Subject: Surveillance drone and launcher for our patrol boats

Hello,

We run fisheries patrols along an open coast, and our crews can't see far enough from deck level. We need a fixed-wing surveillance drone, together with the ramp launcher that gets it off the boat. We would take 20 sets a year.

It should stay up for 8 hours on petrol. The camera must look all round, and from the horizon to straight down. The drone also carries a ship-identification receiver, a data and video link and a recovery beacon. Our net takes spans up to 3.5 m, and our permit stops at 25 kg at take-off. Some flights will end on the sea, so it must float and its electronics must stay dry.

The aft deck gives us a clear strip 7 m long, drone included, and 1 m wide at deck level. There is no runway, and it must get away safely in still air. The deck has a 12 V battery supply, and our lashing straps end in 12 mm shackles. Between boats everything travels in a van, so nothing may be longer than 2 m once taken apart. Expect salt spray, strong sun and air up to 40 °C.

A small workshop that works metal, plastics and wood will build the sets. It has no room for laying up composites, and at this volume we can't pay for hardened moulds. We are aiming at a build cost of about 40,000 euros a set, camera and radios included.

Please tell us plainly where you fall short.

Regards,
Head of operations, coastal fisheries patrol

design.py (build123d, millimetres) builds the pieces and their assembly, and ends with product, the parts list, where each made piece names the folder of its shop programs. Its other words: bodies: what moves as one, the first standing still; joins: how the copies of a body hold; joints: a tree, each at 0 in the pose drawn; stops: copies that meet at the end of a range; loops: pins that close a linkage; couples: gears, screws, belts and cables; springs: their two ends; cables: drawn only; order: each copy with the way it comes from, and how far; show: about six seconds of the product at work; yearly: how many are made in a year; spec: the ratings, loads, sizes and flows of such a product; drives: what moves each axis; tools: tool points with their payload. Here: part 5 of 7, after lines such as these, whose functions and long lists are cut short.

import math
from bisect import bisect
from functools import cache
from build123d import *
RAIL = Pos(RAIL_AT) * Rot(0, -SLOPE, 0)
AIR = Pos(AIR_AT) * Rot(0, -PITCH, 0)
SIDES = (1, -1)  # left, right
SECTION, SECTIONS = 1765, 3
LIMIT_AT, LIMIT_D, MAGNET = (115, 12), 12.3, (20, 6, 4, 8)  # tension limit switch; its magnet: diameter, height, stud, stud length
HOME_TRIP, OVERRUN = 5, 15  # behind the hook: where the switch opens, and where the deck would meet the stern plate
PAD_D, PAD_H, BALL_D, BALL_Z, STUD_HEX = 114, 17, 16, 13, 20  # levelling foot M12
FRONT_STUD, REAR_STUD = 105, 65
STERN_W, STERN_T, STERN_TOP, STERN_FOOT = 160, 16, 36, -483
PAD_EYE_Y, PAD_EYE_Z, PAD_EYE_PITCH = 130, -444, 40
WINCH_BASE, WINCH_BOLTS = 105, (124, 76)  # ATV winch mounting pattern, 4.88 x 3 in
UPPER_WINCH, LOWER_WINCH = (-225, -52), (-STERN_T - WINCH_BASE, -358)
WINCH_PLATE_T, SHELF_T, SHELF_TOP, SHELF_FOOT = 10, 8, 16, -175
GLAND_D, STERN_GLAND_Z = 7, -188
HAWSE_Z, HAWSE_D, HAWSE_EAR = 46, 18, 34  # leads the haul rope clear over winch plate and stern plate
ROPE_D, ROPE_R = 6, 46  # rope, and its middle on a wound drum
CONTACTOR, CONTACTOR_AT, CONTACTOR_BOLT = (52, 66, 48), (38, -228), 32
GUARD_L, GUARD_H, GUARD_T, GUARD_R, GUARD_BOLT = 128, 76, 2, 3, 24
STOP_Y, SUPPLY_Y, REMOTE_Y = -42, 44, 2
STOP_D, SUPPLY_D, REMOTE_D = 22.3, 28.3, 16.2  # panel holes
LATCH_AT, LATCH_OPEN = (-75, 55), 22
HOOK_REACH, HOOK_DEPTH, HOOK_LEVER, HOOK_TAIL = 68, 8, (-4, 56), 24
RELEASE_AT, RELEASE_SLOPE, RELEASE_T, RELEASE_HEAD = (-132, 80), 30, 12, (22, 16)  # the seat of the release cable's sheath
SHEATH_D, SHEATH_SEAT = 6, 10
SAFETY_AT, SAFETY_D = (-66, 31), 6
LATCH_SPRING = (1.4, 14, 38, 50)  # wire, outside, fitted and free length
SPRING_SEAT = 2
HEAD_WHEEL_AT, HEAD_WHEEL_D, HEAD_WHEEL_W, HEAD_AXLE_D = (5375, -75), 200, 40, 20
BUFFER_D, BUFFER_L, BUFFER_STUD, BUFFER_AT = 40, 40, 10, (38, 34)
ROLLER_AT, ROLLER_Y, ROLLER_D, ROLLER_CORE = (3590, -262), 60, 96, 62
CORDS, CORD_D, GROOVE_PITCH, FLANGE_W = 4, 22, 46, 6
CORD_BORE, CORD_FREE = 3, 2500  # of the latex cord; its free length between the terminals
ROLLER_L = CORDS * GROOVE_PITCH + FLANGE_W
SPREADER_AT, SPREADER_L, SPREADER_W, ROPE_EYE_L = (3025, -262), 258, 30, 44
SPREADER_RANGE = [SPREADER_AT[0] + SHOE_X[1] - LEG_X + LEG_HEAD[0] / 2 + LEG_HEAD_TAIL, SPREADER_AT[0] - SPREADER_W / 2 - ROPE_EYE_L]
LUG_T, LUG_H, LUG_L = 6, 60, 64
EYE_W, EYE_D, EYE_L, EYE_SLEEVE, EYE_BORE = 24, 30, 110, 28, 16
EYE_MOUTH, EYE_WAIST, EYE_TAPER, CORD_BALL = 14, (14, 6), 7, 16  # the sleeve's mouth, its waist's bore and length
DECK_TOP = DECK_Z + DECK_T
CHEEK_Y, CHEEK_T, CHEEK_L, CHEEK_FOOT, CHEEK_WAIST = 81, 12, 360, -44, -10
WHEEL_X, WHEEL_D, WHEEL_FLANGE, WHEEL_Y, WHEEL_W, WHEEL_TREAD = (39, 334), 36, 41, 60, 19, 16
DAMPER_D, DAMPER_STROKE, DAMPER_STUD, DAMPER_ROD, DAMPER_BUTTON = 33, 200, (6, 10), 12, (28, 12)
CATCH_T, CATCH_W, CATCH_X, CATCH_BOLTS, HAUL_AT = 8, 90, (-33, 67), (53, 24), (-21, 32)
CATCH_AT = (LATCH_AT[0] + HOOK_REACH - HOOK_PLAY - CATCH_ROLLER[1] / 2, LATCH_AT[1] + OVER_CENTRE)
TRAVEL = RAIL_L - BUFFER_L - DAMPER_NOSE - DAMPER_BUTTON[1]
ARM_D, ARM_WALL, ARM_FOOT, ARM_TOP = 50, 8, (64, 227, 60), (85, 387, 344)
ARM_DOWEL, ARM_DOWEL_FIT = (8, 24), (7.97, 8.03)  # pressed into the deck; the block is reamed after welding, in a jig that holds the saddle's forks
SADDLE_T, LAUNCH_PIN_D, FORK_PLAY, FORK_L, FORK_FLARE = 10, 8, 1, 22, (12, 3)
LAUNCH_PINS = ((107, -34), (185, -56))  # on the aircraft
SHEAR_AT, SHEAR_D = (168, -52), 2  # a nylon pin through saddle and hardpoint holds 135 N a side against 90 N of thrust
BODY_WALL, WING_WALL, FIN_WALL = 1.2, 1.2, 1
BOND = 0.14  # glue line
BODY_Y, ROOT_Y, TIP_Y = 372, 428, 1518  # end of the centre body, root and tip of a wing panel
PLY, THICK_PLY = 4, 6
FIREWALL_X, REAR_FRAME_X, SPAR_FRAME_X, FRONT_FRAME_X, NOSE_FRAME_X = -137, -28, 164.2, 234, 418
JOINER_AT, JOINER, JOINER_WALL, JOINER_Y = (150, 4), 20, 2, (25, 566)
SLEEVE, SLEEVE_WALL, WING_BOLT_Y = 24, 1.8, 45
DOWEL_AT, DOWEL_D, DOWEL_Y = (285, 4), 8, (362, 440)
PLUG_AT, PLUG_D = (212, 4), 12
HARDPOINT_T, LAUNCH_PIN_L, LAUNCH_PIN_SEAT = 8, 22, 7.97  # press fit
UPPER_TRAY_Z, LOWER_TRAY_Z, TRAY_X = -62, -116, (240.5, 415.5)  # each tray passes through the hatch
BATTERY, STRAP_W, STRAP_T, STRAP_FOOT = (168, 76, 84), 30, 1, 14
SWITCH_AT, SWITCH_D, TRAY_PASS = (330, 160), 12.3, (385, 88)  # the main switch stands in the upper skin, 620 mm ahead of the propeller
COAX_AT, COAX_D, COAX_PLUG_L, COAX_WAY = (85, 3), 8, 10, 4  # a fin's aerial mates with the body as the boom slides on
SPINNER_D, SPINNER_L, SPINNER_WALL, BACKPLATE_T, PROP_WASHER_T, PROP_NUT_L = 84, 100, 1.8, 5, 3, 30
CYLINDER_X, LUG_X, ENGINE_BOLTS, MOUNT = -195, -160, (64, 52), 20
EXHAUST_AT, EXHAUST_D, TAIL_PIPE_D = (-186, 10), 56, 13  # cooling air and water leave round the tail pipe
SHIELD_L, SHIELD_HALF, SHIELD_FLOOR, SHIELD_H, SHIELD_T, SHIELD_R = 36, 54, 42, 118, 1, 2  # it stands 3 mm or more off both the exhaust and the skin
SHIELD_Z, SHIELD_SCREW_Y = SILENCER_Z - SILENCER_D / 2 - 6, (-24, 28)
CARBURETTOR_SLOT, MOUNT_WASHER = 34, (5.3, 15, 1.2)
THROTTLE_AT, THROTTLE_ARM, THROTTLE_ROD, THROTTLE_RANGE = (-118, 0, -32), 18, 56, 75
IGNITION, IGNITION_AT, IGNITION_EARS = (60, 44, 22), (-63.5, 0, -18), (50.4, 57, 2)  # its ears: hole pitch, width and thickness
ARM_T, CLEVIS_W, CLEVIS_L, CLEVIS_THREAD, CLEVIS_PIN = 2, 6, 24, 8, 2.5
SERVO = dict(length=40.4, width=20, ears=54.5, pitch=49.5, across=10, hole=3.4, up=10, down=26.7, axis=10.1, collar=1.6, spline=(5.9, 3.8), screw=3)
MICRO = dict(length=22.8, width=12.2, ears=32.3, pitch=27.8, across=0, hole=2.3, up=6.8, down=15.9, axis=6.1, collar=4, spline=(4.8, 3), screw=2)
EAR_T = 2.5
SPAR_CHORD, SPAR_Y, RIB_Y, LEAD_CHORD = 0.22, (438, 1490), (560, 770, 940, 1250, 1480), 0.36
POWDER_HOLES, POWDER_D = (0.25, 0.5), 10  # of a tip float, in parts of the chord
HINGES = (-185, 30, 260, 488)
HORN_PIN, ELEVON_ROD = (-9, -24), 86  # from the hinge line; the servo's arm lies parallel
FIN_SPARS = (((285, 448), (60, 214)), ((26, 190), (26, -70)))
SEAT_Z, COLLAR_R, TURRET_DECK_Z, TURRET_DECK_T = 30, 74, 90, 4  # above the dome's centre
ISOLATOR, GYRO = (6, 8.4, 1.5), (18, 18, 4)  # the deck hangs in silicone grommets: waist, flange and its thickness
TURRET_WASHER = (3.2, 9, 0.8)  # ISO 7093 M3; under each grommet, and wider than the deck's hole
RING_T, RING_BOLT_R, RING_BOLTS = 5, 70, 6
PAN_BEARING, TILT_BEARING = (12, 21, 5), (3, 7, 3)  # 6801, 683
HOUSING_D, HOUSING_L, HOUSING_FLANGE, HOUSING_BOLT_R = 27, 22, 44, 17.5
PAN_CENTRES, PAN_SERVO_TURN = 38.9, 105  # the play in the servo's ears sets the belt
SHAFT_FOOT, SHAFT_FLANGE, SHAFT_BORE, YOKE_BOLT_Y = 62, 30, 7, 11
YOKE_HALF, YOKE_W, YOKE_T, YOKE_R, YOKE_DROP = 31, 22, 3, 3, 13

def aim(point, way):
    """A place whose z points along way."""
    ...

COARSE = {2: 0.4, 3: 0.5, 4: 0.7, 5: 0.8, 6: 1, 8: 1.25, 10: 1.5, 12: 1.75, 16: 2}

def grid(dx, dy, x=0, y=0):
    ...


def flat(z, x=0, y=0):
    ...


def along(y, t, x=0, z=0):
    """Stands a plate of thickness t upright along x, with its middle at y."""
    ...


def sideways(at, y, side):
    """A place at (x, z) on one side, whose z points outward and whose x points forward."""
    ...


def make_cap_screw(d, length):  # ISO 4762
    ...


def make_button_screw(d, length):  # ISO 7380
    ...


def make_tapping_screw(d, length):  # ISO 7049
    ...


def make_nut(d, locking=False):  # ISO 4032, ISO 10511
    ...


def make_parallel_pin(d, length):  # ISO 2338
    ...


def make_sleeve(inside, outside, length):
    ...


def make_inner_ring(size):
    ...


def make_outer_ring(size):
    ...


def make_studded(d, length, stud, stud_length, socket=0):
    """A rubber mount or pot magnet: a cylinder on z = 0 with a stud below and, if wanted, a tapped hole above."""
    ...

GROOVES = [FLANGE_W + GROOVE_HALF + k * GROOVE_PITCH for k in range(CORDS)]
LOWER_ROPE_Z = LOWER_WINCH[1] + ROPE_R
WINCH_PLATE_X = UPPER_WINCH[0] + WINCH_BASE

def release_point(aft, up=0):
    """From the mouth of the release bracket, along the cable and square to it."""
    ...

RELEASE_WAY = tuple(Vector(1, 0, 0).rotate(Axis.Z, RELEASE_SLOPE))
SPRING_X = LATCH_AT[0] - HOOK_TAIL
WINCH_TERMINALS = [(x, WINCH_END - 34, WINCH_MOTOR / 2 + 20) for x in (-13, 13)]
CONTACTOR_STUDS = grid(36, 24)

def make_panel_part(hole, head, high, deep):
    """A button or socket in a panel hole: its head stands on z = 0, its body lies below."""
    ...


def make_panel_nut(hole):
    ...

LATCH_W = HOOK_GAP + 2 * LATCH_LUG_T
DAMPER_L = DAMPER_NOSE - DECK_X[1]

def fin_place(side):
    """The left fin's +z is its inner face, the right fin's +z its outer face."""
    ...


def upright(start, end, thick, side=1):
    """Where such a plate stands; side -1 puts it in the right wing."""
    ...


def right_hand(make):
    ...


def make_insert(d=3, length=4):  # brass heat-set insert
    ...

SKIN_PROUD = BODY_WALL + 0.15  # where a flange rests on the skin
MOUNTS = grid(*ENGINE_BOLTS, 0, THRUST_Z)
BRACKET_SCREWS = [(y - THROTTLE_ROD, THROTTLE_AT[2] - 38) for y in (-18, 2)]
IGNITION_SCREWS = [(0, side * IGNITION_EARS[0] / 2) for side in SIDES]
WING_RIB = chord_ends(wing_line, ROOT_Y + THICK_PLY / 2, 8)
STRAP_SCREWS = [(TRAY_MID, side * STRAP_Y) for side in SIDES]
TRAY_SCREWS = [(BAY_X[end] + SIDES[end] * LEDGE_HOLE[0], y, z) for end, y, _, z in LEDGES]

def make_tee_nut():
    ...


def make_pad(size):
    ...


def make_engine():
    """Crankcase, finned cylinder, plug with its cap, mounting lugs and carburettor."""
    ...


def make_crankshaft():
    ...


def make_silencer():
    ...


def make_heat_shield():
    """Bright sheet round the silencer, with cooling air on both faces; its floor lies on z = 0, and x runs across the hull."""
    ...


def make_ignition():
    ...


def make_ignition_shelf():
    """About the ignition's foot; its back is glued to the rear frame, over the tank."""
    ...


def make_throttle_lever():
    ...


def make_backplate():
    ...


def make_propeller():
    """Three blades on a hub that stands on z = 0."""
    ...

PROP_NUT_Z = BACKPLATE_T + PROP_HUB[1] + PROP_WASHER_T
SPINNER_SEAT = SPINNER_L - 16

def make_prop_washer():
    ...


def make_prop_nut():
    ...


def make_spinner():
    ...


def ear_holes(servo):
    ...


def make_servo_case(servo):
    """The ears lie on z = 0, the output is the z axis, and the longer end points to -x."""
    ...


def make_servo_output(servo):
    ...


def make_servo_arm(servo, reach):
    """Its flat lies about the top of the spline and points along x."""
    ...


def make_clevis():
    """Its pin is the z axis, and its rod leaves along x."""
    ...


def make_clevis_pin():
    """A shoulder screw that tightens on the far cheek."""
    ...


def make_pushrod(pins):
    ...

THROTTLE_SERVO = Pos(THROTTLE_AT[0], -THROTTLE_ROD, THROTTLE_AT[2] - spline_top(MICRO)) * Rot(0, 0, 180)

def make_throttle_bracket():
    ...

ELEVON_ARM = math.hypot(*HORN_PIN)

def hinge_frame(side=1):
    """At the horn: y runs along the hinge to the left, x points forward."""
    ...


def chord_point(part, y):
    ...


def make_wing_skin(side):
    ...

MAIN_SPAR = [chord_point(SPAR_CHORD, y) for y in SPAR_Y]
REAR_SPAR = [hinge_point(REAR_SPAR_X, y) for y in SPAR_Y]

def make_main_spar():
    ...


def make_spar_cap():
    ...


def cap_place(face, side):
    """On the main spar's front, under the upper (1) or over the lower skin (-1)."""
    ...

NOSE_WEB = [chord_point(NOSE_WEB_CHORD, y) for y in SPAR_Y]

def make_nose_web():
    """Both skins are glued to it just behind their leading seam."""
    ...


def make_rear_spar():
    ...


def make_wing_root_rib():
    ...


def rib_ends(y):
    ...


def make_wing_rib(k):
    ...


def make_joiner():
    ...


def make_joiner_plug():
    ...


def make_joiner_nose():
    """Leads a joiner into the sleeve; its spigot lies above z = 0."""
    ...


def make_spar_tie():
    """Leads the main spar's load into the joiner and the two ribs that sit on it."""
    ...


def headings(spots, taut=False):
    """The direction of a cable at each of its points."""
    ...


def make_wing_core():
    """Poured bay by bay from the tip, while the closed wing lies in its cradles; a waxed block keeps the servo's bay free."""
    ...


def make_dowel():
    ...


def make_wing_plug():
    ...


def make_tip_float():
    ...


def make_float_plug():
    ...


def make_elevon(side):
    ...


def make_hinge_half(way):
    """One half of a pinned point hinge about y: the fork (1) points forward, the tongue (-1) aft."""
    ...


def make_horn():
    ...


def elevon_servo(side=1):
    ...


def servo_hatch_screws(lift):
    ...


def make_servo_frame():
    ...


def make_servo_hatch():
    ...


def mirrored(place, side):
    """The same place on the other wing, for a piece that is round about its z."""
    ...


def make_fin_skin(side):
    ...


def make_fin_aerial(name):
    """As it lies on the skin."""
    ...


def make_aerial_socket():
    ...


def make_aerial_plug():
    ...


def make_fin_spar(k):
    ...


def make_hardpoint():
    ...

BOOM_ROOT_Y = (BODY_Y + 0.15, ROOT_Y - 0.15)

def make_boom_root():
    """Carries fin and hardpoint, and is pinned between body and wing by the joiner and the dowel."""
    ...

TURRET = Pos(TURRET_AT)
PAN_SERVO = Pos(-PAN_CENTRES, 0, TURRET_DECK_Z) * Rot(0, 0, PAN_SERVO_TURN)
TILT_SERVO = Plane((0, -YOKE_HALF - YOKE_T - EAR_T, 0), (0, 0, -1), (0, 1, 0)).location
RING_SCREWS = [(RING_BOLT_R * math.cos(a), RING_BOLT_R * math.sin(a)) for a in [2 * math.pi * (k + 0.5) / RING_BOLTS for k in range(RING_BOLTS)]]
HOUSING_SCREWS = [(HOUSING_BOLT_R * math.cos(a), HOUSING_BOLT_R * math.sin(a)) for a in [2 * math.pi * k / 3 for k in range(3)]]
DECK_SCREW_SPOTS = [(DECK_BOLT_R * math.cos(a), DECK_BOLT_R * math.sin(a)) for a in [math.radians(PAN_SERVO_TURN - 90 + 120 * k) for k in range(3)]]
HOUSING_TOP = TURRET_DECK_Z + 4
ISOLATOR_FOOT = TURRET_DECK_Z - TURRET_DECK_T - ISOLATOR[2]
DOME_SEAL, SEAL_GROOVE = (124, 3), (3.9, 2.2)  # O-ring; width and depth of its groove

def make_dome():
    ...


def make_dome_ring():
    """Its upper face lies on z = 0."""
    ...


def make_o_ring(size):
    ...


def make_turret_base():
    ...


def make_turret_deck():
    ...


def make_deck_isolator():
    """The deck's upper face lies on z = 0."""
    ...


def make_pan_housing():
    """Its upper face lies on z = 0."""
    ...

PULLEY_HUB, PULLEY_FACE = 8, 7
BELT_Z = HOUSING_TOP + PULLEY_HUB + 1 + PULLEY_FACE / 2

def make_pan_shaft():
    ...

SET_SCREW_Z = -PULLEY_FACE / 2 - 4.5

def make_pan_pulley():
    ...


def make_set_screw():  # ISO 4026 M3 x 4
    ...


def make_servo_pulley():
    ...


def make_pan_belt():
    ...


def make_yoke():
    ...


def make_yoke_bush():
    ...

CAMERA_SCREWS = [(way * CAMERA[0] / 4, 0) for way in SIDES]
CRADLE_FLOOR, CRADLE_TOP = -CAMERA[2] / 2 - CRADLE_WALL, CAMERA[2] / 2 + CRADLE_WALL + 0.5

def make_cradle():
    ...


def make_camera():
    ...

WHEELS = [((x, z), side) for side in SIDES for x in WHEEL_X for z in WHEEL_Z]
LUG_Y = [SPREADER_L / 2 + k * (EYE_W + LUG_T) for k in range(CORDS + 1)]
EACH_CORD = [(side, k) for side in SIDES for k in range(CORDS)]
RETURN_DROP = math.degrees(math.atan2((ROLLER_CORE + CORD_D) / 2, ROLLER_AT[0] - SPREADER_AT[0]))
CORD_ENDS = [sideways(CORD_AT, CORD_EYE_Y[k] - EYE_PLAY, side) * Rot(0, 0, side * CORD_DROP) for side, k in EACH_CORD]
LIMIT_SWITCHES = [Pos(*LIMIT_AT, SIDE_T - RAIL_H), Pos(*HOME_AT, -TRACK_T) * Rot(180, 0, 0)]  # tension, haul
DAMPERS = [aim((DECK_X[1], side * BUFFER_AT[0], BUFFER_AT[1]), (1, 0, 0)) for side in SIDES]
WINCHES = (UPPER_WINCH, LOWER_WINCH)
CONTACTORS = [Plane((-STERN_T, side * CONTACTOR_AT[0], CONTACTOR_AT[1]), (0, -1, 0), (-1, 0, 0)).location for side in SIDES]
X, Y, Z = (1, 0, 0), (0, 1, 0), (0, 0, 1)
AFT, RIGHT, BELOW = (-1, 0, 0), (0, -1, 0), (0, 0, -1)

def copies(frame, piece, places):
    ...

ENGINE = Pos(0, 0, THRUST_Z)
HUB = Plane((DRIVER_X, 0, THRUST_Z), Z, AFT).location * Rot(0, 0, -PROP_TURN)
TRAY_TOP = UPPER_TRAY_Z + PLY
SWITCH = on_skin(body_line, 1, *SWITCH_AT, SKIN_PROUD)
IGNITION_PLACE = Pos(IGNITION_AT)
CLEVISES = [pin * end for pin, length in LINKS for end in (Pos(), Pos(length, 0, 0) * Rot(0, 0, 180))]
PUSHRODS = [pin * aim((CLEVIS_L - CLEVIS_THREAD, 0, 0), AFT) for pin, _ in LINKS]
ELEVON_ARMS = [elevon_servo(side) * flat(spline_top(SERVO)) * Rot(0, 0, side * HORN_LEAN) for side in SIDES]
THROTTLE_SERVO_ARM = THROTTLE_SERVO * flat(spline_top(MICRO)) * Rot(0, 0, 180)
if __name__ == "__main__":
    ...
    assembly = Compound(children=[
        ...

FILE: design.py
        *copies(AIR, make_tee_nut(), [flat(UPPER_TRAY_Z, x, y) for x, y in STRAP_SCREWS] + [flat(z - THICK_PLY, x, y) for x, y, z in TRAY_SCREWS]),  # Tee nut
        *copies(AIR, make_cap_screw(3, 8), [flat(TRAY_TOP + STRAP_T, x, y) for x, y in STRAP_SCREWS]),  # Strap screw
        AIR * SWITCH * make_panel_part(SWITCH_D, 10, 12, 20),  # Main switch-1
        AIR * SWITCH * aim((0, 0, -SKIN_PROUD - 0.15), BELOW) * make_panel_nut(SWITCH_D),  # Switch nut-1
        # engine
        AIR * ENGINE * make_engine(),  # Engine-1
        AIR * ENGINE * make_crankshaft(),  # Crankshaft-1
        AIR * ENGINE * make_silencer(),  # Silencer-1
        AIR * ENGINE * flat(SHIELD_Z - SHIELD_T, EXHAUST_AT[0]) * Rot(0, 0, 90) * make_heat_shield(),  # Heat shield-1

        *copies(AIR * ENGINE, make_button_screw(4, 8), [aim((EXHAUST_AT[0], y, SHIELD_Z - SHIELD_T), BELOW) for y in SHIELD_SCREW_Y]),  # Shield screw
        AIR * Pos(THROTTLE_AT) * make_throttle_lever(),  # Throttle lever-1
        *copies(AIR, make_studded(MOUNT, MOUNT, 5, 14, 7), [aim((LUG_X + MOUNT, y, z), AFT) for y, z in MOUNTS]),  # Engine mount
        *copies(AIR, make_sleeve(*MOUNT_WASHER), [aim((FIREWALL_X + THICK_PLY / 2, y, z), X) for y, z in MOUNTS]),  # Mount washer
        *copies(AIR, make_nut(5, True), [aim((FIREWALL_X + THICK_PLY / 2 + MOUNT_WASHER[2], y, z), X) for y, z in MOUNTS]),  # Mount nut
        *copies(AIR, make_cap_screw(5, 10), [aim((LUG_X - 5, y, z), AFT) for y, z in MOUNTS]),  # Engine screw
        AIR * IGNITION_PLACE * make_ignition_shelf(),  # Ignition shelf-1
        *copies(AIR * IGNITION_PLACE, make_insert(), [flat(0, x, y) for x, y in IGNITION_SCREWS]),  # Ignition insert
        AIR * IGNITION_PLACE * make_ignition(),  # Ignition-1
        *copies(AIR * IGNITION_PLACE, make_cap_screw(3, 6), [flat(IGNITION_EARS[2], x, y) for x, y in IGNITION_SCREWS]),  # Ignition screw
        AIR * HUB * make_backplate(),  # Backplate-1
        AIR * HUB * flat(BACKPLATE_T) * make_propeller(),  # Propeller-1
        AIR * HUB * flat(PROP_NUT_Z - PROP_WASHER_T) * make_prop_washer(),  # Propeller washer-1
        AIR * HUB * flat(PROP_NUT_Z) * make_prop_nut(),  # Propeller nut-1
        AIR * HUB * make_spinner(),  # Spinner-1
        AIR * HUB * flat(SPINNER_SEAT) * make_cap_screw(4, 35),  # Spinner screw-1
        AIR * make_throttle_bracket(),  # Throttle bracket-1
        *copies(AIR, make_insert(), [aim((FIREWALL_X + THICK_PLY / 2, y, z), AFT) for y, z in BRACKET_SCREWS]),  # Bracket insert
        *copies(AIR, make_button_screw(3, 10), [aim((FIREWALL_X - THICK_PLY / 2, y, z), AFT) for y, z in BRACKET_SCREWS]),  # Bracket screw
        AIR * THROTTLE_SERVO * make_servo_case(MICRO),  # Throttle servo-1
        AIR * THROTTLE_SERVO * make_servo_output(MICRO),  # Throttle servo output-1
        AIR * THROTTLE_SERVO_ARM * make_servo_arm(MICRO, THROTTLE_ARM),  # Throttle servo arm-1
        AIR * THROTTLE_SERVO_ARM * flat(1.6) * make_cap_screw(2, 6),  # Throttle arm screw-1
        *copies(AIR, make_tapping_screw(2.2, 9.5), [THROTTLE_SERVO * flat(EAR_T, x, y) for x, y in ear_holes(MICRO)]),  # Throttle servo screw
        *copies(AIR, make_clevis(), CLEVISES),  # Clevis
        *copies(AIR, make_clevis_pin(), [clevis * flat(CLEVIS_W / 2) for clevis in CLEVISES]),  # Clevis screw
        *copies(AIR, make_nut(2), [clevis * aim((CLEVIS_L, 0, 0), X) for clevis in CLEVISES]),  # Rod nut
        *copies(AIR, make_pushrod(ELEVON_ROD), PUSHRODS[:2]),  # Elevon rod
        AIR * PUSHRODS[2] * make_pushrod(THROTTLE_ROD),  # Throttle rod-1
        # wings
        AIR * make_wing_skin(1),  # Left upper wing skin-1
        AIR * make_wing_skin(-1),  # Left lower wing skin-1
        AIR * right_hand(lambda: make_wing_skin(1)),  # Right upper wing skin-1
        AIR * right_hand(lambda: make_wing_skin(-1)),  # Right lower wing skin-1
        *copies(AIR, make_main_spar(), [upright(*MAIN_SPAR, THICK_PLY, side) for side in SIDES]),  # Main spar
        *copies(AIR, make_spar_cap(), [cap_place(face, side) for side in SIDES for face in SIDES]),  # Spar cap
        *copies(AIR, make_nose_web(), [upright(*NOSE_WEB, PLY, side) for side in SIDES]),  # Nose web
        AIR * make_wing_core(),  # Left wing core-1
        AIR * right_hand(make_wing_core),  # Right wing core-1
        *copies(AIR, make_rear_spar(), [upright(*REAR_SPAR, THICK_PLY, side) for side in SIDES]),  # Rear spar
        *copies(AIR, make_wing_root_rib(), [upright(*WING_RIB, THICK_PLY, side) for side in SIDES]),  # Root rib
        *copies(AIR, make_wing_rib(0), [upright(*rib_ends(RIB_Y[0]), PLY, side) for side in SIDES]),  # Joiner rib
        *copies(AIR, make_wing_rib(1), [upright(*rib_ends(RIB_Y[1]), PLY, side) for side in SIDES]),  # Inner rib
        *copies(AIR, make_wing_rib(2), [upright(*rib_ends(RIB_Y[2]), PLY, side) for side in SIDES]),  # Middle rib
        *copies(AIR, make_wing_rib(3), [upright(*rib_ends(RIB_Y[3]), PLY, side) for side in SIDES]),  # Outer rib
        *copies(AIR, make_wing_rib(4), [upright(*rib_ends(RIB_Y[4]), PLY, side) for side in SIDES]),  # Tip rib
        *copies(AIR, make_joiner(), [flat(JOINER_AT[1], JOINER_AT[0]) * Rot(0, 0, 90 - 90 * side) for side in SIDES]),  # Joiner
        *copies(AIR, make_joiner_plug(), [flat(JOINER_AT[1], JOINER_AT[0], side * WING_BOLT_Y) for side in SIDES]),  # Joiner plug
        *copies(AIR, make_joiner_nose(), [sideways(JOINER_AT, JOINER_Y[0], side) for side in SIDES]),  # Joiner nose
        *copies(AIR, make_spar_tie(), [flat(JOINER_AT[1]) * Rot(90 - 90 * side, 0, 0) for side in SIDES]),  # Spar tie
        *copies(AIR, make_cap_screw(4, 12), [flat(JOINER_AT[1] + SLEEVE / 2, JOINER_AT[0], side * WING_BOLT_Y) for side in SIDES]),  # Wing bolt
        *copies(AIR, make_dowel(), [sideways(DOWEL_AT, DOWEL_Y[0], side) for side in SIDES]),  # Dowel
        *copies(AIR, make_wing_plug(), [sideways(PLUG_AT, -ROOT_Y - THICK_PLY, -side) for side in SIDES]),  # Wing plug
        AIR * make_tip_float(),  # Left tip float-1
        AIR * right_hand(make_tip_float),  # Right tip float-1
        *copies(AIR, make_float_plug(), [sideways((chord_point(part, TIP_Y)[0], 1), -TIP_Y - BOND, -side) for side in SIDES for part in POWDER_HOLES]),  # Float plug
        AIR * hinge_frame(1) * make_elevon(1),  # Left elevon-1
        AIR * hinge_frame(-1) * make_elevon(-1),  # Right elevon-1
        *copies(AIR, make_hinge_half(1), [hinge_frame(side) * Pos(0, side * s, 0) for side in SIDES for s in HINGES]),  # Hinge fork
        *copies(AIR, make_hinge_half(-1), [hinge_frame(side) * Pos(0, side * s, 0) for side in SIDES for s in HINGES]),  # Hinge tongue
        *copies(AIR, make_horn(), [hinge_frame(side) for side in SIDES]),  # Horn
        AIR * make_servo_frame(),  # Left servo frame-1
        AIR * right_hand(make_servo_frame),  # Right servo frame-1
        AIR * make_servo_hatch(),  # Left servo hatch-1
        AIR * right_hand(make_servo_hatch),  # Right servo hatch-1
        *copies(AIR, make_tapping_screw(2.2, 6.5), [mirrored(place, side) for side in SIDES for place in servo_hatch_screws(WING_WALL + 0.02)]),  # Servo hatch screw
        *copies(AIR, make_servo_case(SERVO), [elevon_servo(side) for side in SIDES]),  # Elevon servo
        *copies(AIR, make_servo_output(SERVO), [elevon_servo(side) for side in SIDES]),  # Elevon servo output
        *copies(AIR, make_servo_arm(SERVO, ELEVON_ARM), ELEVON_ARMS),  # Elevon servo arm
        *copies(AIR, make_button_screw(3, 6), [arm * flat(1.6) for arm in ELEVON_ARMS]),  # Elevon arm screw
        *copies(AIR, make_tapping_screw(2.9, 9.5), [elevon_servo(side) * flat(EAR_T, x, y) for side in SIDES for x, y in ear_holes(SERVO)]),  # Servo screw
        # fins
        AIR * fin_place(1) * make_fin_skin(1),  # Left inner fin skin-1
        AIR * fin_place(1) * make_fin_skin(-1),  # Left outer fin skin-1
        AIR * fin_place(-1) * make_fin_skin(-1),  # Right inner fin skin-1
        AIR * fin_place(-1) * make_fin_skin(1),  # Right outer fin skin-1
        *copies(AIR, make_fin_spar(0), [fin_place(side) * upright(*FIN_SPARS[0], PLY) for side in SIDES]),  # Fin spar
        *copies(AIR, make_fin_spar(1), [fin_place(side) * upright(*FIN_SPARS[1], PLY) for side in SIDES]),  # Boom spar
        AIR * fin_place(1) * make_fin_aerial("Link aerial"),  # Link aerial-1
        AIR * fin_place(-1) * make_fin_aerial("AIS aerial"),  # AIS aerial-1
        *copies(AIR, make_aerial_plug(), [sideways(COAX_AT, BOOM_ROOT_Y[0], side) for side in SIDES]),  # Aerial plug
        *copies(AIR, make_aerial_socket(), [sideways(COAX_AT, BODY_Y - THICK_PLY, side) for side in SIDES]),  # Aerial socket
        AIR * make_boom_root(),  # Left boom root-1
        AIR * right_hand(make_boom_root),  # Right boom root-1
        *copies(AIR, make_hardpoint(), [along(side * (BODY_Y + 0.2 + HARDPOINT_T / 2), HARDPOINT_T) for side in SIDES]),  # Hardpoint
        *copies(AIR, make_parallel_pin(LAUNCH_PIN_D, LAUNCH_PIN_L), [sideways(pin, BODY_Y - 0.6, side) for side in SIDES for pin in LAUNCH_PINS]),  # Launch pin
        # camera turret
        AIR * TURRET * make_turret_base(),  # Turret base-1
        AIR * TURRET * make_turret_deck(),  # Turret deck-1
        *copies(AIR * TURRET, make_deck_isolator(), [flat(TURRET_DECK_Z, x, y) for x, y in DECK_SCREW_SPOTS]),  # Deck isolator
        *copies(AIR * TURRET, make_insert(), [aim((x, y, TURRET_DECK_Z + ISOLATOR[2]), BELOW) for x, y in DECK_SCREW_SPOTS]),  # Turret insert
        *copies(AIR * TURRET, make_sleeve(*TURRET_WASHER), [aim((x, y, ISOLATOR_FOOT), BELOW) for x, y in DECK_SCREW_SPOTS]),  # Turret washer
        *copies(AIR * TURRET, make_button_screw(3, 12), [aim((x, y, ISOLATOR_FOOT - TURRET_WASHER[2]), BELOW) for x, y in DECK_SCREW_SPOTS]),  # Turret screw
        AIR * TURRET * make_dome(),  # Dome-1
        AIR * TURRET * flat(SEAT_Z) * make_dome_ring(),  # Dome ring-1
        AIR * TURRET * flat(SEAT_Z + SEAL_GROOVE[1] / 2) * make_o_ring(DOME_SEAL),  # Dome seal-1
        *copies(AIR * TURRET, make_tapping_screw(2.9, 13), [aim((x, y, SEAT_Z - RING_T), BELOW) for x, y in RING_SCREWS]),  # Ring screw
        AIR * TURRET * flat(HOUSING_TOP) * make_pan_housing(),  # Pan housing-1
        *copies(AIR * TURRET, make_tapping_screw(2.9, 13), [flat(HOUSING_TOP, x, y) for x, y in HOUSING_SCREWS]),  # Housing screw
        *copies(AIR * TURRET, make_inner_ring(PAN_BEARING), [flat(HOUSING_TOP - z) for z in (HOUSING_L, PAN_BEARING[2])]),  # Pan inner ring
        *copies(AIR * TURRET, make_outer_ring(PAN_BEARING), [flat(HOUSING_TOP - z) for z in (HOUSING_L, PAN_BEARING[2])]),  # Pan outer ring
        AIR * TURRET * make_pan_shaft(),  # Pan shaft-1
        AIR * TURRET * flat(BELT_Z) * make_pan_pulley(),  # Pan pulley-1
        AIR * TURRET * aim((PAN_BEARING[0] / 2 + 4, 0, BELT_Z + SET_SCREW_Z), X) * make_set_screw(),  # Pulley set screw-1
        AIR * TURRET * flat(BELT_Z) * make_pan_belt(),  # Pan belt-1
        AIR * TURRET * PAN_SERVO * make_servo_case(SERVO),  # Pan servo-1
        AIR * TURRET * PAN_SERVO * make_servo_output(SERVO),  # Pan servo output-1
        AIR * TURRET * flat(BELT_Z, -PAN_CENTRES) * make_servo_pulley(),  # Servo pulley-1
        AIR * TURRET * flat(BELT_Z + PULLEY_FACE / 2 + 1, -PAN_CENTRES) * make_button_screw(3, 10),  # Pulley screw-1
        *copies(AIR * TURRET, make_tapping_screw(2.9, 9.5), [PAN_SERVO * flat(EAR_T, x, y) for x, y in ear_holes(SERVO)]),  # Servo screw
        AIR * TURRET * make_yoke(),  # Yoke-1
        AIR * TURRET * flat(SHAFT_FOOT - YOKE_T) * make_yoke_bush(),  # Yoke bush-1
        *copies(AIR * TURRET, make_button_screw(3, 8), [aim((0, side * YOKE_BOLT_Y, SHAFT_FOOT - YOKE_T), BELOW) for side in SIDES]),  # Yoke screw
        AIR * TURRET * TILT_SERVO * make_servo_case(MICRO),  # Tilt servo-1
        AIR * TURRET * TILT_SERVO * make_servo_output(MICRO),  # Tilt servo output-1
        *copies(AIR * TURRET, make_cap_screw(2, 6), [TILT_SERVO * aim((x, y, 0), BELOW) for x, y in ear_holes(MICRO)]),  # Tilt servo screw
        AIR * TURRET * sideways((0, 0), YOKE_HALF, 1) * make_inner_ring(TILT_BEARING),  # Tilt inner ring-1
        AIR * TURRET * sideways((0, 0), YOKE_HALF, 1) * make_outer_ring(TILT_BEARING),  # Tilt outer ring-1
        *copies(AIR * TURRET, make_sleeve(3.1, 4.2, 0.6), [sideways((0, 0), y, 1) for y in (YOKE_HALF - 0.6, YOKE_HALF + YOKE_T)]),  # Tilt shim
        AIR * TURRET * sideways((0, 0), YOKE_HALF - 0.6, 1) * make_insert(),  # Cradle insert-1
        AIR * TURRET * sideways((0, 0), YOKE_HALF + YOKE_T + 0.6, 1) * make_cap_screw(3, 10),  # Trunnion screw-1
        AIR * TURRET * make_cradle(),  # Cradle-1
        AIR * TURRET * make_camera(),  # Camera-1
        AIR * TURRET * flat(CRADLE_TOP) * make_pad(GYRO),  # Rate gyro-1
        *copies(AIR * TURRET, make_button_screw(3, 8), [aim((x, y, CRADLE_FLOOR), BELOW) for x, y in CAMERA_SCREWS]),  # Camera screw
    ])


# ================================================================ product
def spot(frame, *point):
    return [round(v, 3) for v in (frame * Pos(*point)).position]


def way(frame, direction):
    return [round(v, 6) for v in ((frame * Pos(direction)).position - frame.position).normalized()]


def named(piece, *numbers):
    return [f"{piece}-{k}" for k in numbers]


def every(piece, count, first=1):
    return named(piece, *range(first, first + count))


def made(material, finish, *names):
    return {name: {"folder": name.lower().replace(" ", "_"), "material": material, "finish": finish} for name in names}


def standard(size, *names):
    return {name: {"bought": size, "finish": "stainless steel"} for name in names}


def unit(name, material, finish, grams, *threads):
    return {"bought": name, "material": material, "finish": finish, "grams": grams, **({"threads": list(threads)} if threads else {})}


def thread(male, d, start, end, pitch=None):
    return {"male": male, "d": d, "pitch": pitch or COARSE[d], "from": list(start), "to": list(end)}


def put(names, frame=None, direction=None, travel=40):
    step = {"put": [names] if isinstance(names, str) else names}
    return {**step, "from": way(frame, direction), "travel": travel} if direction else step


def led_in(name, frame, *moves):
    """Round a corner; the moves lead from its place outward."""
    return {"put": [name], "path": [[round(v, 3) for v in (frame * Pos(move)).position - frame.position] for move in moves if any(move)]}


def group(name, *steps):
    return {"group": name, "steps": list(steps)}


def hinge(name, on, frame, point, axis, **more):
    return {"name": name, "type": "hinge", "on": on, "moves": name, "at": spot(frame, *point), "axis": way(frame, axis), **more}


def slide(name, on, frame, point, axis, travel, **more):
    return {"name": name, "type": "slide", "on": on, "moves": name, "at": spot(frame, *point), "axis": way(frame, axis), "range": travel, **more}


def cable(d, finish, frame, body, *points, taut=False):
    """Points are (x, y, z); a body's name between them holds for the points that follow. A taut one runs straight over its long spans."""
    owners, spots = [], []
    for point in points:
        if isinstance(point, str):
            body = point
        else:
            owners.append(body)
            spots.append(Vector(point))
    return {"d": d, "finish": finish, "through": [[owner, spot(frame, *at), way(frame, tuple(heading))] for owner, at, heading in zip(owners, spots, headings(spots, taut))]}


def within(place, *point):
    return tuple((place * Pos(*point)).position)


HANDS = (("left", 1, 1), ("right", 2, -1))  # name, number of the copy, side
ALU, SHEET_ALU, STAINLESS = "aluminium 6061-T6", "aluminium 5052-H32", "stainless steel 304"

# ---------------------------------------------------------------- launcher
WINCH = "winch gear motor 12 V 0.7 kW, 1100 kg, three planetary stages 153:1, load brake, free-spool clutch, 6 mm synthetic rope"
FRONT_FOOT, REAR_FOOT = "levelling foot M12 x 105, base 114, 500 kg", "levelling foot M12 x 65, base 114, 500 kg"
CORD_EYE = f"swaged eye terminal with {CORD_BALL} mm ball, 1.5 kN, on elastic cord of dipped latex {CORD_D} x {CORD_BORE} mm, {CORD_FREE} mm free, 450 to 500 N at 180 % stretch"
DAMPER_UNIT = "hydraulic shock absorber 33 mm, stroke 200, 1.3 kJ a stroke, high-speed orifices for 20 m/s, spring return, aluminium body, tail stud M6"
CATCH_UNIT, LIMIT_UNIT = "sealed track roller bearing NATR 8, 8 x 24 x 15, stainless", "magnetic limit switch M12, 1 NC 12 V 3 A, 20 mm range, IP67"
GROMMET = "push-in sealing grommet 7 mm for 3 mm cable, EPDM"
STOP_BUTTON, SUPPLY_SOCKET, REMOTE_SOCKET = "sealed mushroom stop switch 22 mm, latching, 1 NC 10 A", "panel socket 2-pole 12 V 100 A", "circular socket GX16 6-pole"


def panel_unit(name, nut, bought, hole, finish, grams):
    return {name: unit(bought, "pa6", finish, grams, thread(True, hole - 0.3, (0, 0, 0), (0, 0, -12), 1)), nut: unit(bought, "pa6", "black plastic", 3, thread(False, hole - 0.3, (0, 0, 0), (0, 0, 4), 1))}


launcher_pieces = {
    **made(ALU, "aluminium", "Rail side", "Rail track", "Rail floor", "Splice plate", "Head axle", "Leg", "Leg head", "Anchor lug", "Nut plate", "Leg sole",
           "Foot block", "Cord cheek", "Spreader bar", "Spreader lug"),
    **made("aluminium 6063-T6", "aluminium", "Crossbar"),
    **made(ALU, "grey anodised aluminium", "Doubler"),
    **made(ALU, "dark grey anodised aluminium", "Stern plate", "Stern tongue", "Winch plate", "Shelf", "Shelf web", "Shelf rib", "Latch lug", "Release bracket", "Rear beam", "Deck", "Wheel cheek", "Bumper"),
    **made(ALU, "black paint", "Head cheek", "Head plate", "Arm block", "Arm tube", "Arm cap", "Saddle"),
    **made(SHEET_ALU, "aluminium", "Stay"),
    **made(SHEET_ALU, "black paint", "Guard", "Buffer cover"),
    **made("stainless steel 420", "stainless steel", "Latch hook"), **made("stainless spring steel 301", "stainless steel", "Latch spring"),
    **made(STAINLESS, "stainless steel", "Latch pin", "Catch plate", "Catch lug", "Cord bush", "Roller collar", "Roller spacer", "End washer", "Wheel spacer"),
    **made("alloy steel 42CrMo4", "zinc steel", "Roller axle"),
    **made("acetal (POM)", "black plastic", "Cord roller", "Carriage wheel", "Left slider shoe", "Right slider shoe"),
    **standard("ISO7380 M8x20", "Splice bolt"), **standard("ISO7380 M10x30", "Wheel bolt"), **standard("ISO7380 M5x10", "Guard screw"),
    **standard("ISO7380 M6x25", "Cheek screw"), **standard("ISO7380 M6x20", "Bumper screw"), **standard("ISO4762 M8x40", "Catch bolt"), **standard("ISO7040 M8", "Catch nut"),
    **standard("ISO4762 M6x12", "Stay screw", "Contactor screw"), **standard("ISO4762 M6x25", "Deck screw"), **standard("ISO4762 M6x30", "Arm screw"), **standard("ISO4762 M6x45", "Shoe screw"),
    **standard("ISO4762 M5x12", "Cover screw"), **standard("ISO4017 M6x50", "Deck post"), **standard("ISO4032 M6", "Post nut"),
    "Pad eye screw": {"bought": "ISO4762 M8x16", "finish": "blackened steel"}, "Groove screw": {"bought": "ISO7380 M6x12", "finish": "blackened steel"},
    **standard("ISO4762 M8x20", "Beam bolt", "Block bolt", "Catch screw"), **standard("ISO4762 M8x25", "Leg bolt", "Winch bolt"),
    **standard("ISO4762 M8x30", "Lower winch bolt"), **standard("ISO4762 M8x35", "Long winch bolt"),
    **standard("ISO4762 M10x25", "Roller bolt"), **standard("ISO4762 M12x110", "Head bolt"), **standard("ISO4762 M12x180", "Cord bolt"), **standard("ISO4762 M16x160", "Spreader bolt"),
    **standard("ISO7040 M12", "Head nut"), **standard("ISO4032 M12", "Front foot nut", "Rear foot nut"), **standard("DIN6799 8", "Latch clip"), **standard("ISO2338 {}x{}".format(*ARM_DOWEL), "Arm dowel"),
    **standard("BEARING 6005", "Roller inner ring", "Roller outer ring"), **standard("BEARING 6000", "Wheel inner ring", "Wheel outer ring"),  # both as 2RS: sealed against spray, and greased for life
    "Head wheel": unit("solid-tyred wheel 200 x 40, plain bore 20", "pa6", "black rubber", 820),
    "Buffer": unit("polyurethane buffer 40 x 40, 90 Shore A, 10 kN, stud M10 x 10", "rubber", "black rubber", 85, thread(True, BUFFER_STUD, (0, 0, 0), (0, 0, -10))),
    "Damper body": unit(DAMPER_UNIT, "aluminium", "black anodised aluminium", 480, thread(True, DAMPER_STUD[0], (0, 0, 0), (0, 0, -DAMPER_STUD[1]))), "Damper rod": unit(DAMPER_UNIT, "stainless steel", "stainless steel", 290),
    "Pad eye": unit("pad eye, stainless, two holes M8 at 40 mm, 15 kN", "stainless steel", "stainless steel", 130, *[thread(False, 8, (0, k * PAD_EYE_PITCH / 2, 0), (0, k * PAD_EYE_PITCH / 2, 11)) for k in SIDES]),
    "Arm washer": unit("heavy washer M6, DIN 7349, 6.4 x 17 x 3, stainless", "stainless steel", "stainless steel", 4.6),
    "Hawse": unit("press-in fairlead bush 18 mm, bore 10, nylon", "pa6", "black plastic", 3),
    "Latch bush": unit("PTFE-lined plain bush 12 x 14 x 8, bronze back, 250 MPa", "bronze", "bronze", 3),
    "Front pad": unit(FRONT_FOOT, "pa6", "black plastic", 110), "Rear pad": unit(REAR_FOOT, "pa6", "black plastic", 110),
    "Front stud": unit(FRONT_FOOT, "stainless steel", "stainless steel", 125, thread(True, 12, (0, 0, STUD_HEX), (0, 0, STUD_HEX + FRONT_STUD))),
    "Rear stud": unit(REAR_FOOT, "stainless steel", "stainless steel", 90, thread(True, 12, (0, 0, STUD_HEX), (0, 0, STUD_HEX + REAR_STUD))),
    "Winch case": unit(WINCH, "aluminium", "dark grey paint", 7400, *[thread(False, 8, (WINCH_BASE, y, z), (WINCH_BASE - 18, y, z)) for y, z in grid(*WINCH_BOLTS)]),
    "Winch drum": unit(WINCH, "aluminium", "grey paint", 1200),
    "Contactor": unit("reversing contactor 12 V 250 A, sealed, with 5 A coil fuse", "pa6", "black plastic", 620),
    **panel_unit("Emergency stop", "Stop nut", STOP_BUTTON, STOP_D, "#8e1b16 plastic", 45),
    **panel_unit("Supply socket", "Supply nut", SUPPLY_SOCKET, SUPPLY_D, "black plastic", 70),
    **panel_unit("Remote socket", "Remote nut", REMOTE_SOCKET, REMOTE_D, "black plastic", 12),
    **panel_unit("Limit switch", "Limit nut", LIMIT_UNIT, LIMIT_D, "black plastic", 20),
    **{name: unit("neodymium pot magnet 20 x 6, stud M4 x 8", "steel", "zinc steel", 14, thread(True, MAGNET[2], (0, 0, 0), (0, 0, -MAGNET[3]))) for name in ("Limit magnet", "Home magnet")},
    "Stern grommet": unit(GROMMET, "rubber", "black rubber", 0.3),
    "Catch hub": unit(CATCH_UNIT, "stainless steel", "stainless steel", 12), "Catch roller": unit(CATCH_UNIT, "stainless steel", "stainless steel", 29),
    "Shear pin": unit("headed shear pin 2 x 20, nylon", "pa6", "white plastic", 0.1),
    "Safety pin": unit("detent pin 6 x 25 with pull ring, stainless, 16 kN double shear", "stainless steel", "stainless steel", 14),
    "Carriage eye": unit(CORD_EYE, "aluminium", "dark grey paint", 85), "Spreader eye": unit(CORD_EYE, "aluminium", "dark grey paint", 85),
    "Rope eye": unit("lifting eye bolt M10, grade 10, 1000 kg", "steel", "zinc steel", 100, thread(True, 10, (0, 0, 0), (0, 0, -16))),
}
CARRIAGE_PARTS = {"Deck": 1, "Wheel cheek": 2, "Cord cheek": 2, "Deck screw": 8, "Cheek screw": 4, "Bumper": 1, "Bumper screw": 4, "Catch plate": 1, "Catch screw": 2, "Catch lug": 2, "Catch hub": 1,
                  "Catch bolt": 1, "Catch nut": 1, "Wheel inner ring": 16, "Wheel spacer": 8, "Wheel bolt": 8, "Cord bush": 8, "Cord bolt": 2, "Arm block": 2, "Arm screw": 8, "Arm tube": 2, "Arm cap": 2, "Saddle": 2,
                  "Arm washer": 8, "Arm dowel": 4, "Damper body": 2, "Deck post": 1, "Post nut": 1, "Home magnet": 1}
launcher_bodies = {
    "launcher": ["Rail side-1"],
    "carriage": [name for piece, count in CARRIAGE_PARTS.items() for name in every(piece, count)],
    **{f"wheel {k}": named("Carriage wheel", k) + every("Wheel outer ring", 2, 2 * k - 1) for k in range(1, 9)}, **{f"{hand} damper": named("Damper rod", k) for hand, k, _ in HANDS},
    **{f"{hand} roller": named("Cord roller", k) + every("Roller outer ring", 2, 2 * k - 1) for hand, k, _ in HANDS},
    **{f"eye {k}": named("Carriage eye", k) for k in range(1, 9)}, **{f"{hand} shear pin": named("Shear pin", k) for hand, k, _ in HANDS},
    "catch roller": ["Catch roller-1"], "head wheel": ["Head wheel-1"], "haul winch": ["Winch drum-1"], "tension winch": ["Winch drum-2"], "latch": ["Latch hook-1", "Latch bush-1"], "safety pin": ["Safety pin-1"],
    "spreader": ["Spreader bar-1", "Rope eye-1", "Limit magnet-1", "Left slider shoe-1", "Right slider shoe-1", *every("Shoe screw", 4), *every("Spreader lug", 10), *every("Spreader eye", 8), *every("Spreader bolt", 2)],
}
# The welds are TIG fillets, stitched along the outside of the rail; tongues and head cheeks are welded on the faces that the rail leaves free. The spreader bolts are drawn to 110 N m, so that lugs and eyes bend as one beam.
# In use the launcher is strapped both ways from the anchor lugs, to the deck or to stakes, 30 degrees below level; the straps belong to the site
#   Two lead forward from the front lug: they take the 3.4 kN of recoil and hold the front stand down with 7 kN m, against a pitching moment of 2.8 kN m.
#   Two lead aft from the rear lug: they take the carriage's blow at the head, 210 N s, with 9 kN and 50 mm of give. A lug bears 19 kN.
#   The pad eyes only lash the rear feet straight down, so that the stern plate is bent by the tension rope alone: 54 MPa at its window and 77 at the rail's foot.
launcher_joins = [
    *[[f"Rail side-{k + 1}", f"{plate}-{k // 2 + 1}", "weld"] for k in range(2 * SECTIONS) for plate in ("Rail track", "Rail floor")],
    *[[a, b, "weld"] for a, b in (("Leg-1", "Leg head-1"), ("Leg-1", "Leg sole-1"), ("Leg sole-1", "Crossbar-1"), ("Shelf web-1", "Stern plate-1"), ("Shelf web-1", "Winch plate-1"), ("Release bracket-1", "Winch plate-1"))],
    *[[f"{a}-{k}", b if b[-1].isdigit() else f"{b}-{k}", "weld"] for k in (1, 2) for a, b in (
        ("Head cheek", "Head plate-1"), ("Stern tongue", "Stern plate-1"), ("Shelf", "Stern plate-1"), ("Shelf", "Winch plate-1"), ("Latch lug", "Shelf-1"),
        ("Shelf rib", "Stern plate-1"), ("Shelf rib", "Winch plate-1"), ("Anchor lug", "Leg-1"), ("Anchor lug", "Leg head-1"),
        ("Arm tube", "Arm block"), ("Arm tube", "Arm cap"), ("Saddle", "Arm cap"), ("Catch lug", "Catch plate-1"))],
    ["Stern grommet-1", "Stern plate-1", "press"], ["Hawse-1", "Winch plate-1", "press"], ["Latch bush-1", "Latch hook-1", "press"], *[[dowel, "Deck-1", "press"] for dowel in every("Arm dowel", 4)],
    *[[f"Wheel outer ring-{k}", f"Carriage wheel-{(k + 1) // 2}", "press"] for k in range(1, 17)],
    *[[f"Roller outer ring-{k}", f"Cord roller-{(k + 1) // 2}", "press"] for k in range(1, 5)],
]
PUSHED_IN = {f"{hand} damper": DAMPER_STROKE for hand, _, _ in HANDS}

launcher_joints = [
    slide("carriage", "launcher", RAIL, (CHEEK_L / 2, 0, 0), X, [-OVERRUN, TRAVEL], after={"safety pin": 40, "latch": LATCH_OPEN, **PUSHED_IN}, holds_by=["Catch roller-1", "Latch hook-1"]),
    *[slide(f"{hand} damper", "carriage", RAIL * DAMPERS[k - 1], (0, 0, DAMPER_L), BELOW, [0, DAMPER_STROKE], holds_by=[f"Damper rod-{k}", f"Damper body-{k}"]) for hand, k, _ in HANDS],
    *[hinge(f"wheel {k}", "carriage", RAIL, (x, side * (WHEEL_Y + WHEEL_W / 2), z), Y) for k, ((x, z), side) in enumerate(WHEELS, 1)],
    *[hinge(f"{hand} roller", "launcher", RAIL, (ROLLER_AT[0], side * (ROLLER_Y + ROLLER_L / 2), ROLLER_AT[1]), Y) for hand, _, side in HANDS],
    *[hinge(f"eye {k}", "carriage", RAIL, within(place, 0, 0, EYE_W / 2), Y, range=[0, 165], holds_by="load") for k, place in enumerate(CORD_ENDS, 1)],
    hinge("catch roller", "carriage", RAIL, (CATCH_AT[0], 0, CATCH_AT[1]), Y),
    *[slide(f"{hand} shear pin", "carriage", AIR, (SHEAR_AT[0], side * ARM_TOP[1], SHEAR_AT[1]), (0, side, 0), [0, 25], loose=True) for hand, _, side in HANDS],
    hinge("head wheel", "launcher", RAIL, (HEAD_WHEEL_AT[0], 0, HEAD_WHEEL_AT[1]), Y),
    *[hinge(name, "launcher", RAIL, (x, 0, z), Y) for name, (x, z) in zip(("haul winch", "tension winch"), WINCHES)],
    slide("safety pin", "launcher", RAIL, (SAFETY_AT[0], 0, SAFETY_AT[1]), RIGHT, [0, 40], comes_out=True),
    hinge("latch", "launcher", RAIL, (LATCH_AT[0], 0, LATCH_AT[1]), RIGHT, range=[0, LATCH_OPEN], after={"safety pin": 40}),
    slide("spreader", "launcher", RAIL, (SPREADER_AT[0], 0, SPREADER_AT[1]), AFT, SPREADER_RANGE),
]
launcher_stops = [
    {"joint": "spreader", "at": SPREADER_RANGE[0], "between": ["Left slider shoe-1", "Leg head-1"]}, {"joint": "spreader", "at": SPREADER_RANGE[1], "between": ["Rope eye-1", "Stern plate-1"]},
    {"joint": "carriage", "at": -OVERRUN, "between": ["Deck-1", "Stern plate-1"]}, {"joint": "carriage", "at": TRAVEL, "between": ["Damper rod-1", "Buffer-1"]},
    *[{"joint": f"{hand} damper", "at": end, "between": [f"Damper rod-{k}", f"Damper body-{k}"]} for hand, k, _ in HANDS for end in (0, DAMPER_STROKE)],
    {"joint": "latch", "at": 0, "between": ["Latch hook-1", "Shelf-1"]}, {"joint": "latch", "at": LATCH_OPEN, "between": ["Latch hook-1", "Winch plate-1"]},
]
DRUM_TURN = math.degrees(1 / ROPE_R)  # degrees for a millimetre of rope
launcher_couples = [
    {"follows": "haul winch", "drive": "carriage", "ratio": DRUM_TURN, "cable": True},
    {"follows": "tension winch", "drive": "spreader", "ratio": -DRUM_TURN, "cable": True},
    *[{"follows": f"wheel {k}", "drive": "carriage", "between": [f"Carriage wheel-{k}", "Rail track-1"], "friction": True} for k in (1, 3, 5, 7)],
]
# A winch pulls 11 kN on its first layer, at 28 mm radius: 300 N m, and half of that in steady use. The last seconds of tensioning ask 257 N m at most, and hauling the carriage home 95.
launcher_drives = [{"joint": name, "by": [f"Winch case-{k}", f"Winch drum-{k}"], "rated": 150, "peak": 300, "speed": 120, "brake": True} for k, name in enumerate(("haul winch", "tension winch"), 1)]
launcher_springs = [{"copy": "Latch spring-1", "from": ["launcher", spot(RAIL, SPRING_X, 0, SHELF_TOP - SPRING_SEAT)], "to": ["latch", spot(RAIL, SPRING_X, 0, SHELF_TOP - SPRING_SEAT + LATCH_SPRING[2])]}]


def elastic_cord(side, k):
    """Dipped natural latex with a black skin against the sun, 0.8 to 0.9 MPa at 100 % stretch. 
    Past the rollers it stretches again and brakes the carriage ahead of the shock absorbers."""
    x, z = ROLLER_AT
    radius, y = (ROLLER_CORE + CORD_D) / 2, side * (ROLLER_Y + GROOVES[k])
    number = EACH_CORD.index((side, k))
    start = CORD_ENDS[number]
    end = sideways(SPREADER_AT, LUG_Y[k] + LUG_T, side) * Rot(0, 0, side * RETURN_DROP)
    wrap = [(x + radius * math.sin(math.radians(a)), y, z + radius * math.cos(math.radians(a))) for a in (4, 49, 94, 139, 184)]
    return cable(CORD_D, "dark grey rubber", RAIL, f"eye {number + 1}", within(start, EYE_L - EYE_MOUTH, 0, EYE_W / 2), within(start, EYE_L + 10, 0, EYE_W / 2), "launcher", (x - 12, y, z + radius + 1), *wrap[1:-1], (x - 12, y, z - radius),
                 "spreader", within(end, EYE_L + 10, 0, EYE_W / 2), within(end, EYE_L - EYE_MOUTH, 0, EYE_W / 2), taut=True)


def contactor_stud(k, stud, out=0):
    return within(CONTACTORS[k], *CONTACTOR_STUDS[stud], CONTACTOR[0] + 12 + out)


def motor_terminal(k, pole, out=0):
    x, y, z = WINCH_TERMINALS[pole]
    return WINCHES[k][0] + x, y, WINCHES[k][1] + z + out


# Launcher supply: 12 V, 82 A from a fused 40 Ah battery through the supply socket to both contactors (16 mm2 leads).
# Contactor 1 reverses the haul winch, contactor 2 the tension winch; their brakes are mechanical and close when the motors stop.
# The coils (12 V, 2 A) are fed from the remote socket's hand switch through the emergency stop, which drops both contactors.
# Each limit switch lies in its contactor's pull-in coil: the spreader's magnet opens one at full stroke, the deck's magnet the other once the hook has dropped in.
PANEL_X, PANEL_Z = -GUARD_L, CONTACTOR_AT[1]
launcher_cables = [
    *[elastic_cord(side, k) for side, k in EACH_CORD],
    cable(ROPE_D, "#d9d4c3 plastic", RAIL, "tension winch", (LOWER_WINCH[0], -10, LOWER_WINCH[1]), "launcher", (LOWER_WINCH[0] - 22, -5, LOWER_WINCH[1] + 20), (LOWER_WINCH[0] + 5, 0, LOWER_ROPE_Z), (-40, 0, LOWER_ROPE_Z), (-5, 0, LOWER_ROPE_Z), "spreader", (SPREADER_RANGE[1] + 4, 0, SPREADER_AT[1]), taut=True),
    cable(ROPE_D, "#8d8168 plastic", RAIL, "haul winch", (UPPER_WINCH[0], HAUL_AT[1] - 10, UPPER_WINCH[1]), "launcher", (UPPER_WINCH[0] - 26, HAUL_AT[1] - 5, UPPER_WINCH[1] + 18), (UPPER_WINCH[0] - 18, HAUL_AT[1], UPPER_WINCH[1] + ROPE_R),
          *[(WINCH_PLATE_X + ahead, HAUL_AT[1], HAWSE_Z - drop) for ahead, drop in ((-30, 10), (-4, 2), (WINCH_PLATE_T + 4, 1))], "carriage", *[(CATCH_X[0] - out, HAUL_AT[1], DECK_TOP + CATCH_T / 2) for out in (8, 0)]),
    # The release is a stainless wire in a PTFE-lined sheath, tied down the stern plate's right side and 150 mm or more from the propeller; it runs on along the ground to a handle 5 m to the side
    cable(2, "stainless steel", RAIL, "latch", *[(LATCH_AT[0] + HOOK_LEVER[0] - out * RELEASE_WAY[0], 0, LATCH_AT[1] + HOOK_LEVER[1] - out * RELEASE_WAY[1]) for out in (11, 18)],
          "launcher", *[(x, 0, z) for x, z in (release_point(0), release_point(RELEASE_HEAD[0] - SHEATH_SEAT))], taut=True),
    cable(SHEATH_D, "black rubber", RAIL, "launcher", *[(x, 0, z) for x, z in [release_point(RELEASE_HEAD[0] + out) for out in (1 - SHEATH_SEAT, 4)]], (-178, -14, 54), (-182, -58, 42), (-146, -94, 28), (-84, -98, 0), (-36, -90, -70),
          (-14, -87, -160), (-10, -88, -250), (-10, -100, -335), (12, -130, -368), (40, -175, -396), (44, -230, -440)),
    # The safety pin's line leads straight out to the right and runs on to a handle 5 m to the side; it takes the pin out of the propeller's way before the release
    cable(3, "#d9c98f plastic", RAIL, "safety pin", *[(SAFETY_AT[0], -LATCH_W / 2 - out, SAFETY_AT[1]) for out in (26, 44, 160, 300)], taut=True),
    *[cable(9, "black rubber", RAIL, "launcher", motor_terminal(0, pole), motor_terminal(0, pole, 14), *[(x, y + 14 * pole, z) for x, y, z in ((-180, 126, 36), (-150, 122, -30), (-166, 118, -112), (-208, 112, -170), (-210, 100, -222))],
            (-186, 74, -240 - 12 * pole), (-164, 60 - 28 * pole, -208), (-134, 56 - 36 * pole, -184), (-110, 56 - 36 * pole, -190), contactor_stud(0, 2 - 2 * pole, 14), contactor_stud(0, 2 - 2 * pole)) for pole in (0, 1)],
    *[cable(9, "black rubber", RAIL, "launcher", motor_terminal(1, pole), motor_terminal(1, pole, 14), (-165 - 6 * pole, 120 - 14 * pole, -268), (-208 - 10 * pole, 40 - 24 * pole, -330), (-205 - 10 * pole, -10 - 14 * pole, -490),
            (-215 - 10 * pole, -44 - 14 * pole, -400), (-208 - 10 * pole, -20 - 16 * pole, -306), (-180, -20 - 16 * pole, -274), (-130, -20 - 16 * pole, -274), (-110, -20 - 26 * pole, -266), contactor_stud(1, 3 - 2 * pole, 14), contactor_stud(1, 3 - 2 * pole)) for pole in (0, 1)],
    *[cable(7, finish, RAIL, "launcher", (PANEL_X + 24, SUPPLY_Y + 6 - 12 * pole, PANEL_Z), contactor_stud(0, 3 - 2 * pole)) for pole, finish in enumerate(("red rubber", "black rubber"))],
    *[cable(7, finish, RAIL, "launcher", contactor_stud(0, 3 - 2 * pole), (-98 - 8 * pole, 18 - 30 * pole, PANEL_Z - 4 + 26 * pole), contactor_stud(1, 2 - 2 * pole)) for pole, finish in enumerate(("red rubber", "black rubber"))],
    cable(3, "black rubber", RAIL, "launcher", (PANEL_X + 14, REMOTE_Y, PANEL_Z), (PANEL_X + 34, -10, PANEL_Z), (PANEL_X + 44, -28, PANEL_Z), (PANEL_X + 34, STOP_Y, PANEL_Z)),
    *[cable(3, "black rubber", RAIL, "launcher", (PANEL_X + 34, STOP_Y, PANEL_Z), (PANEL_X + 50, (STOP_Y + y) / 2, PANEL_Z), (-STERN_T - CONTACTOR[0], y, PANEL_Z)) for y in (CONTACTOR_AT[0], -CONTACTOR_AT[0])],
    cable(3, "black rubber", RAIL, "launcher", *[within(LIMIT_SWITCHES[1], 0, 0, out) for out in (8, 40)], *[within(LIMIT_SWITCHES[0], 2, 0, out) for out in (40, 8)]),
    cable(3, "black rubber", RAIL, "launcher", within(LIMIT_SWITCHES[0], 0, 0, 8), (LIMIT_AT[0] - 8, LIMIT_AT[1], -181), (70, 6, -184), *[(x, 0, STERN_GLAND_Z) for x in (14, -STERN_T - 6)],
          (-36, -6, -190), (-44, -14, -196), (-46, -18, CONTACTOR_AT[1] + CONTACTOR[2] / 2)),
]


def bolt_end(end):
    """Doublers and bolts at one end of a section."""
    return [step for _, k, side in HANDS for step in (put(f"Doubler-{2 * end + k}", RAIL, (0, side, 0)), put(every("Splice bolt", 8, 16 * end + 8 * k - 7), RAIL, (0, side, 0)))]
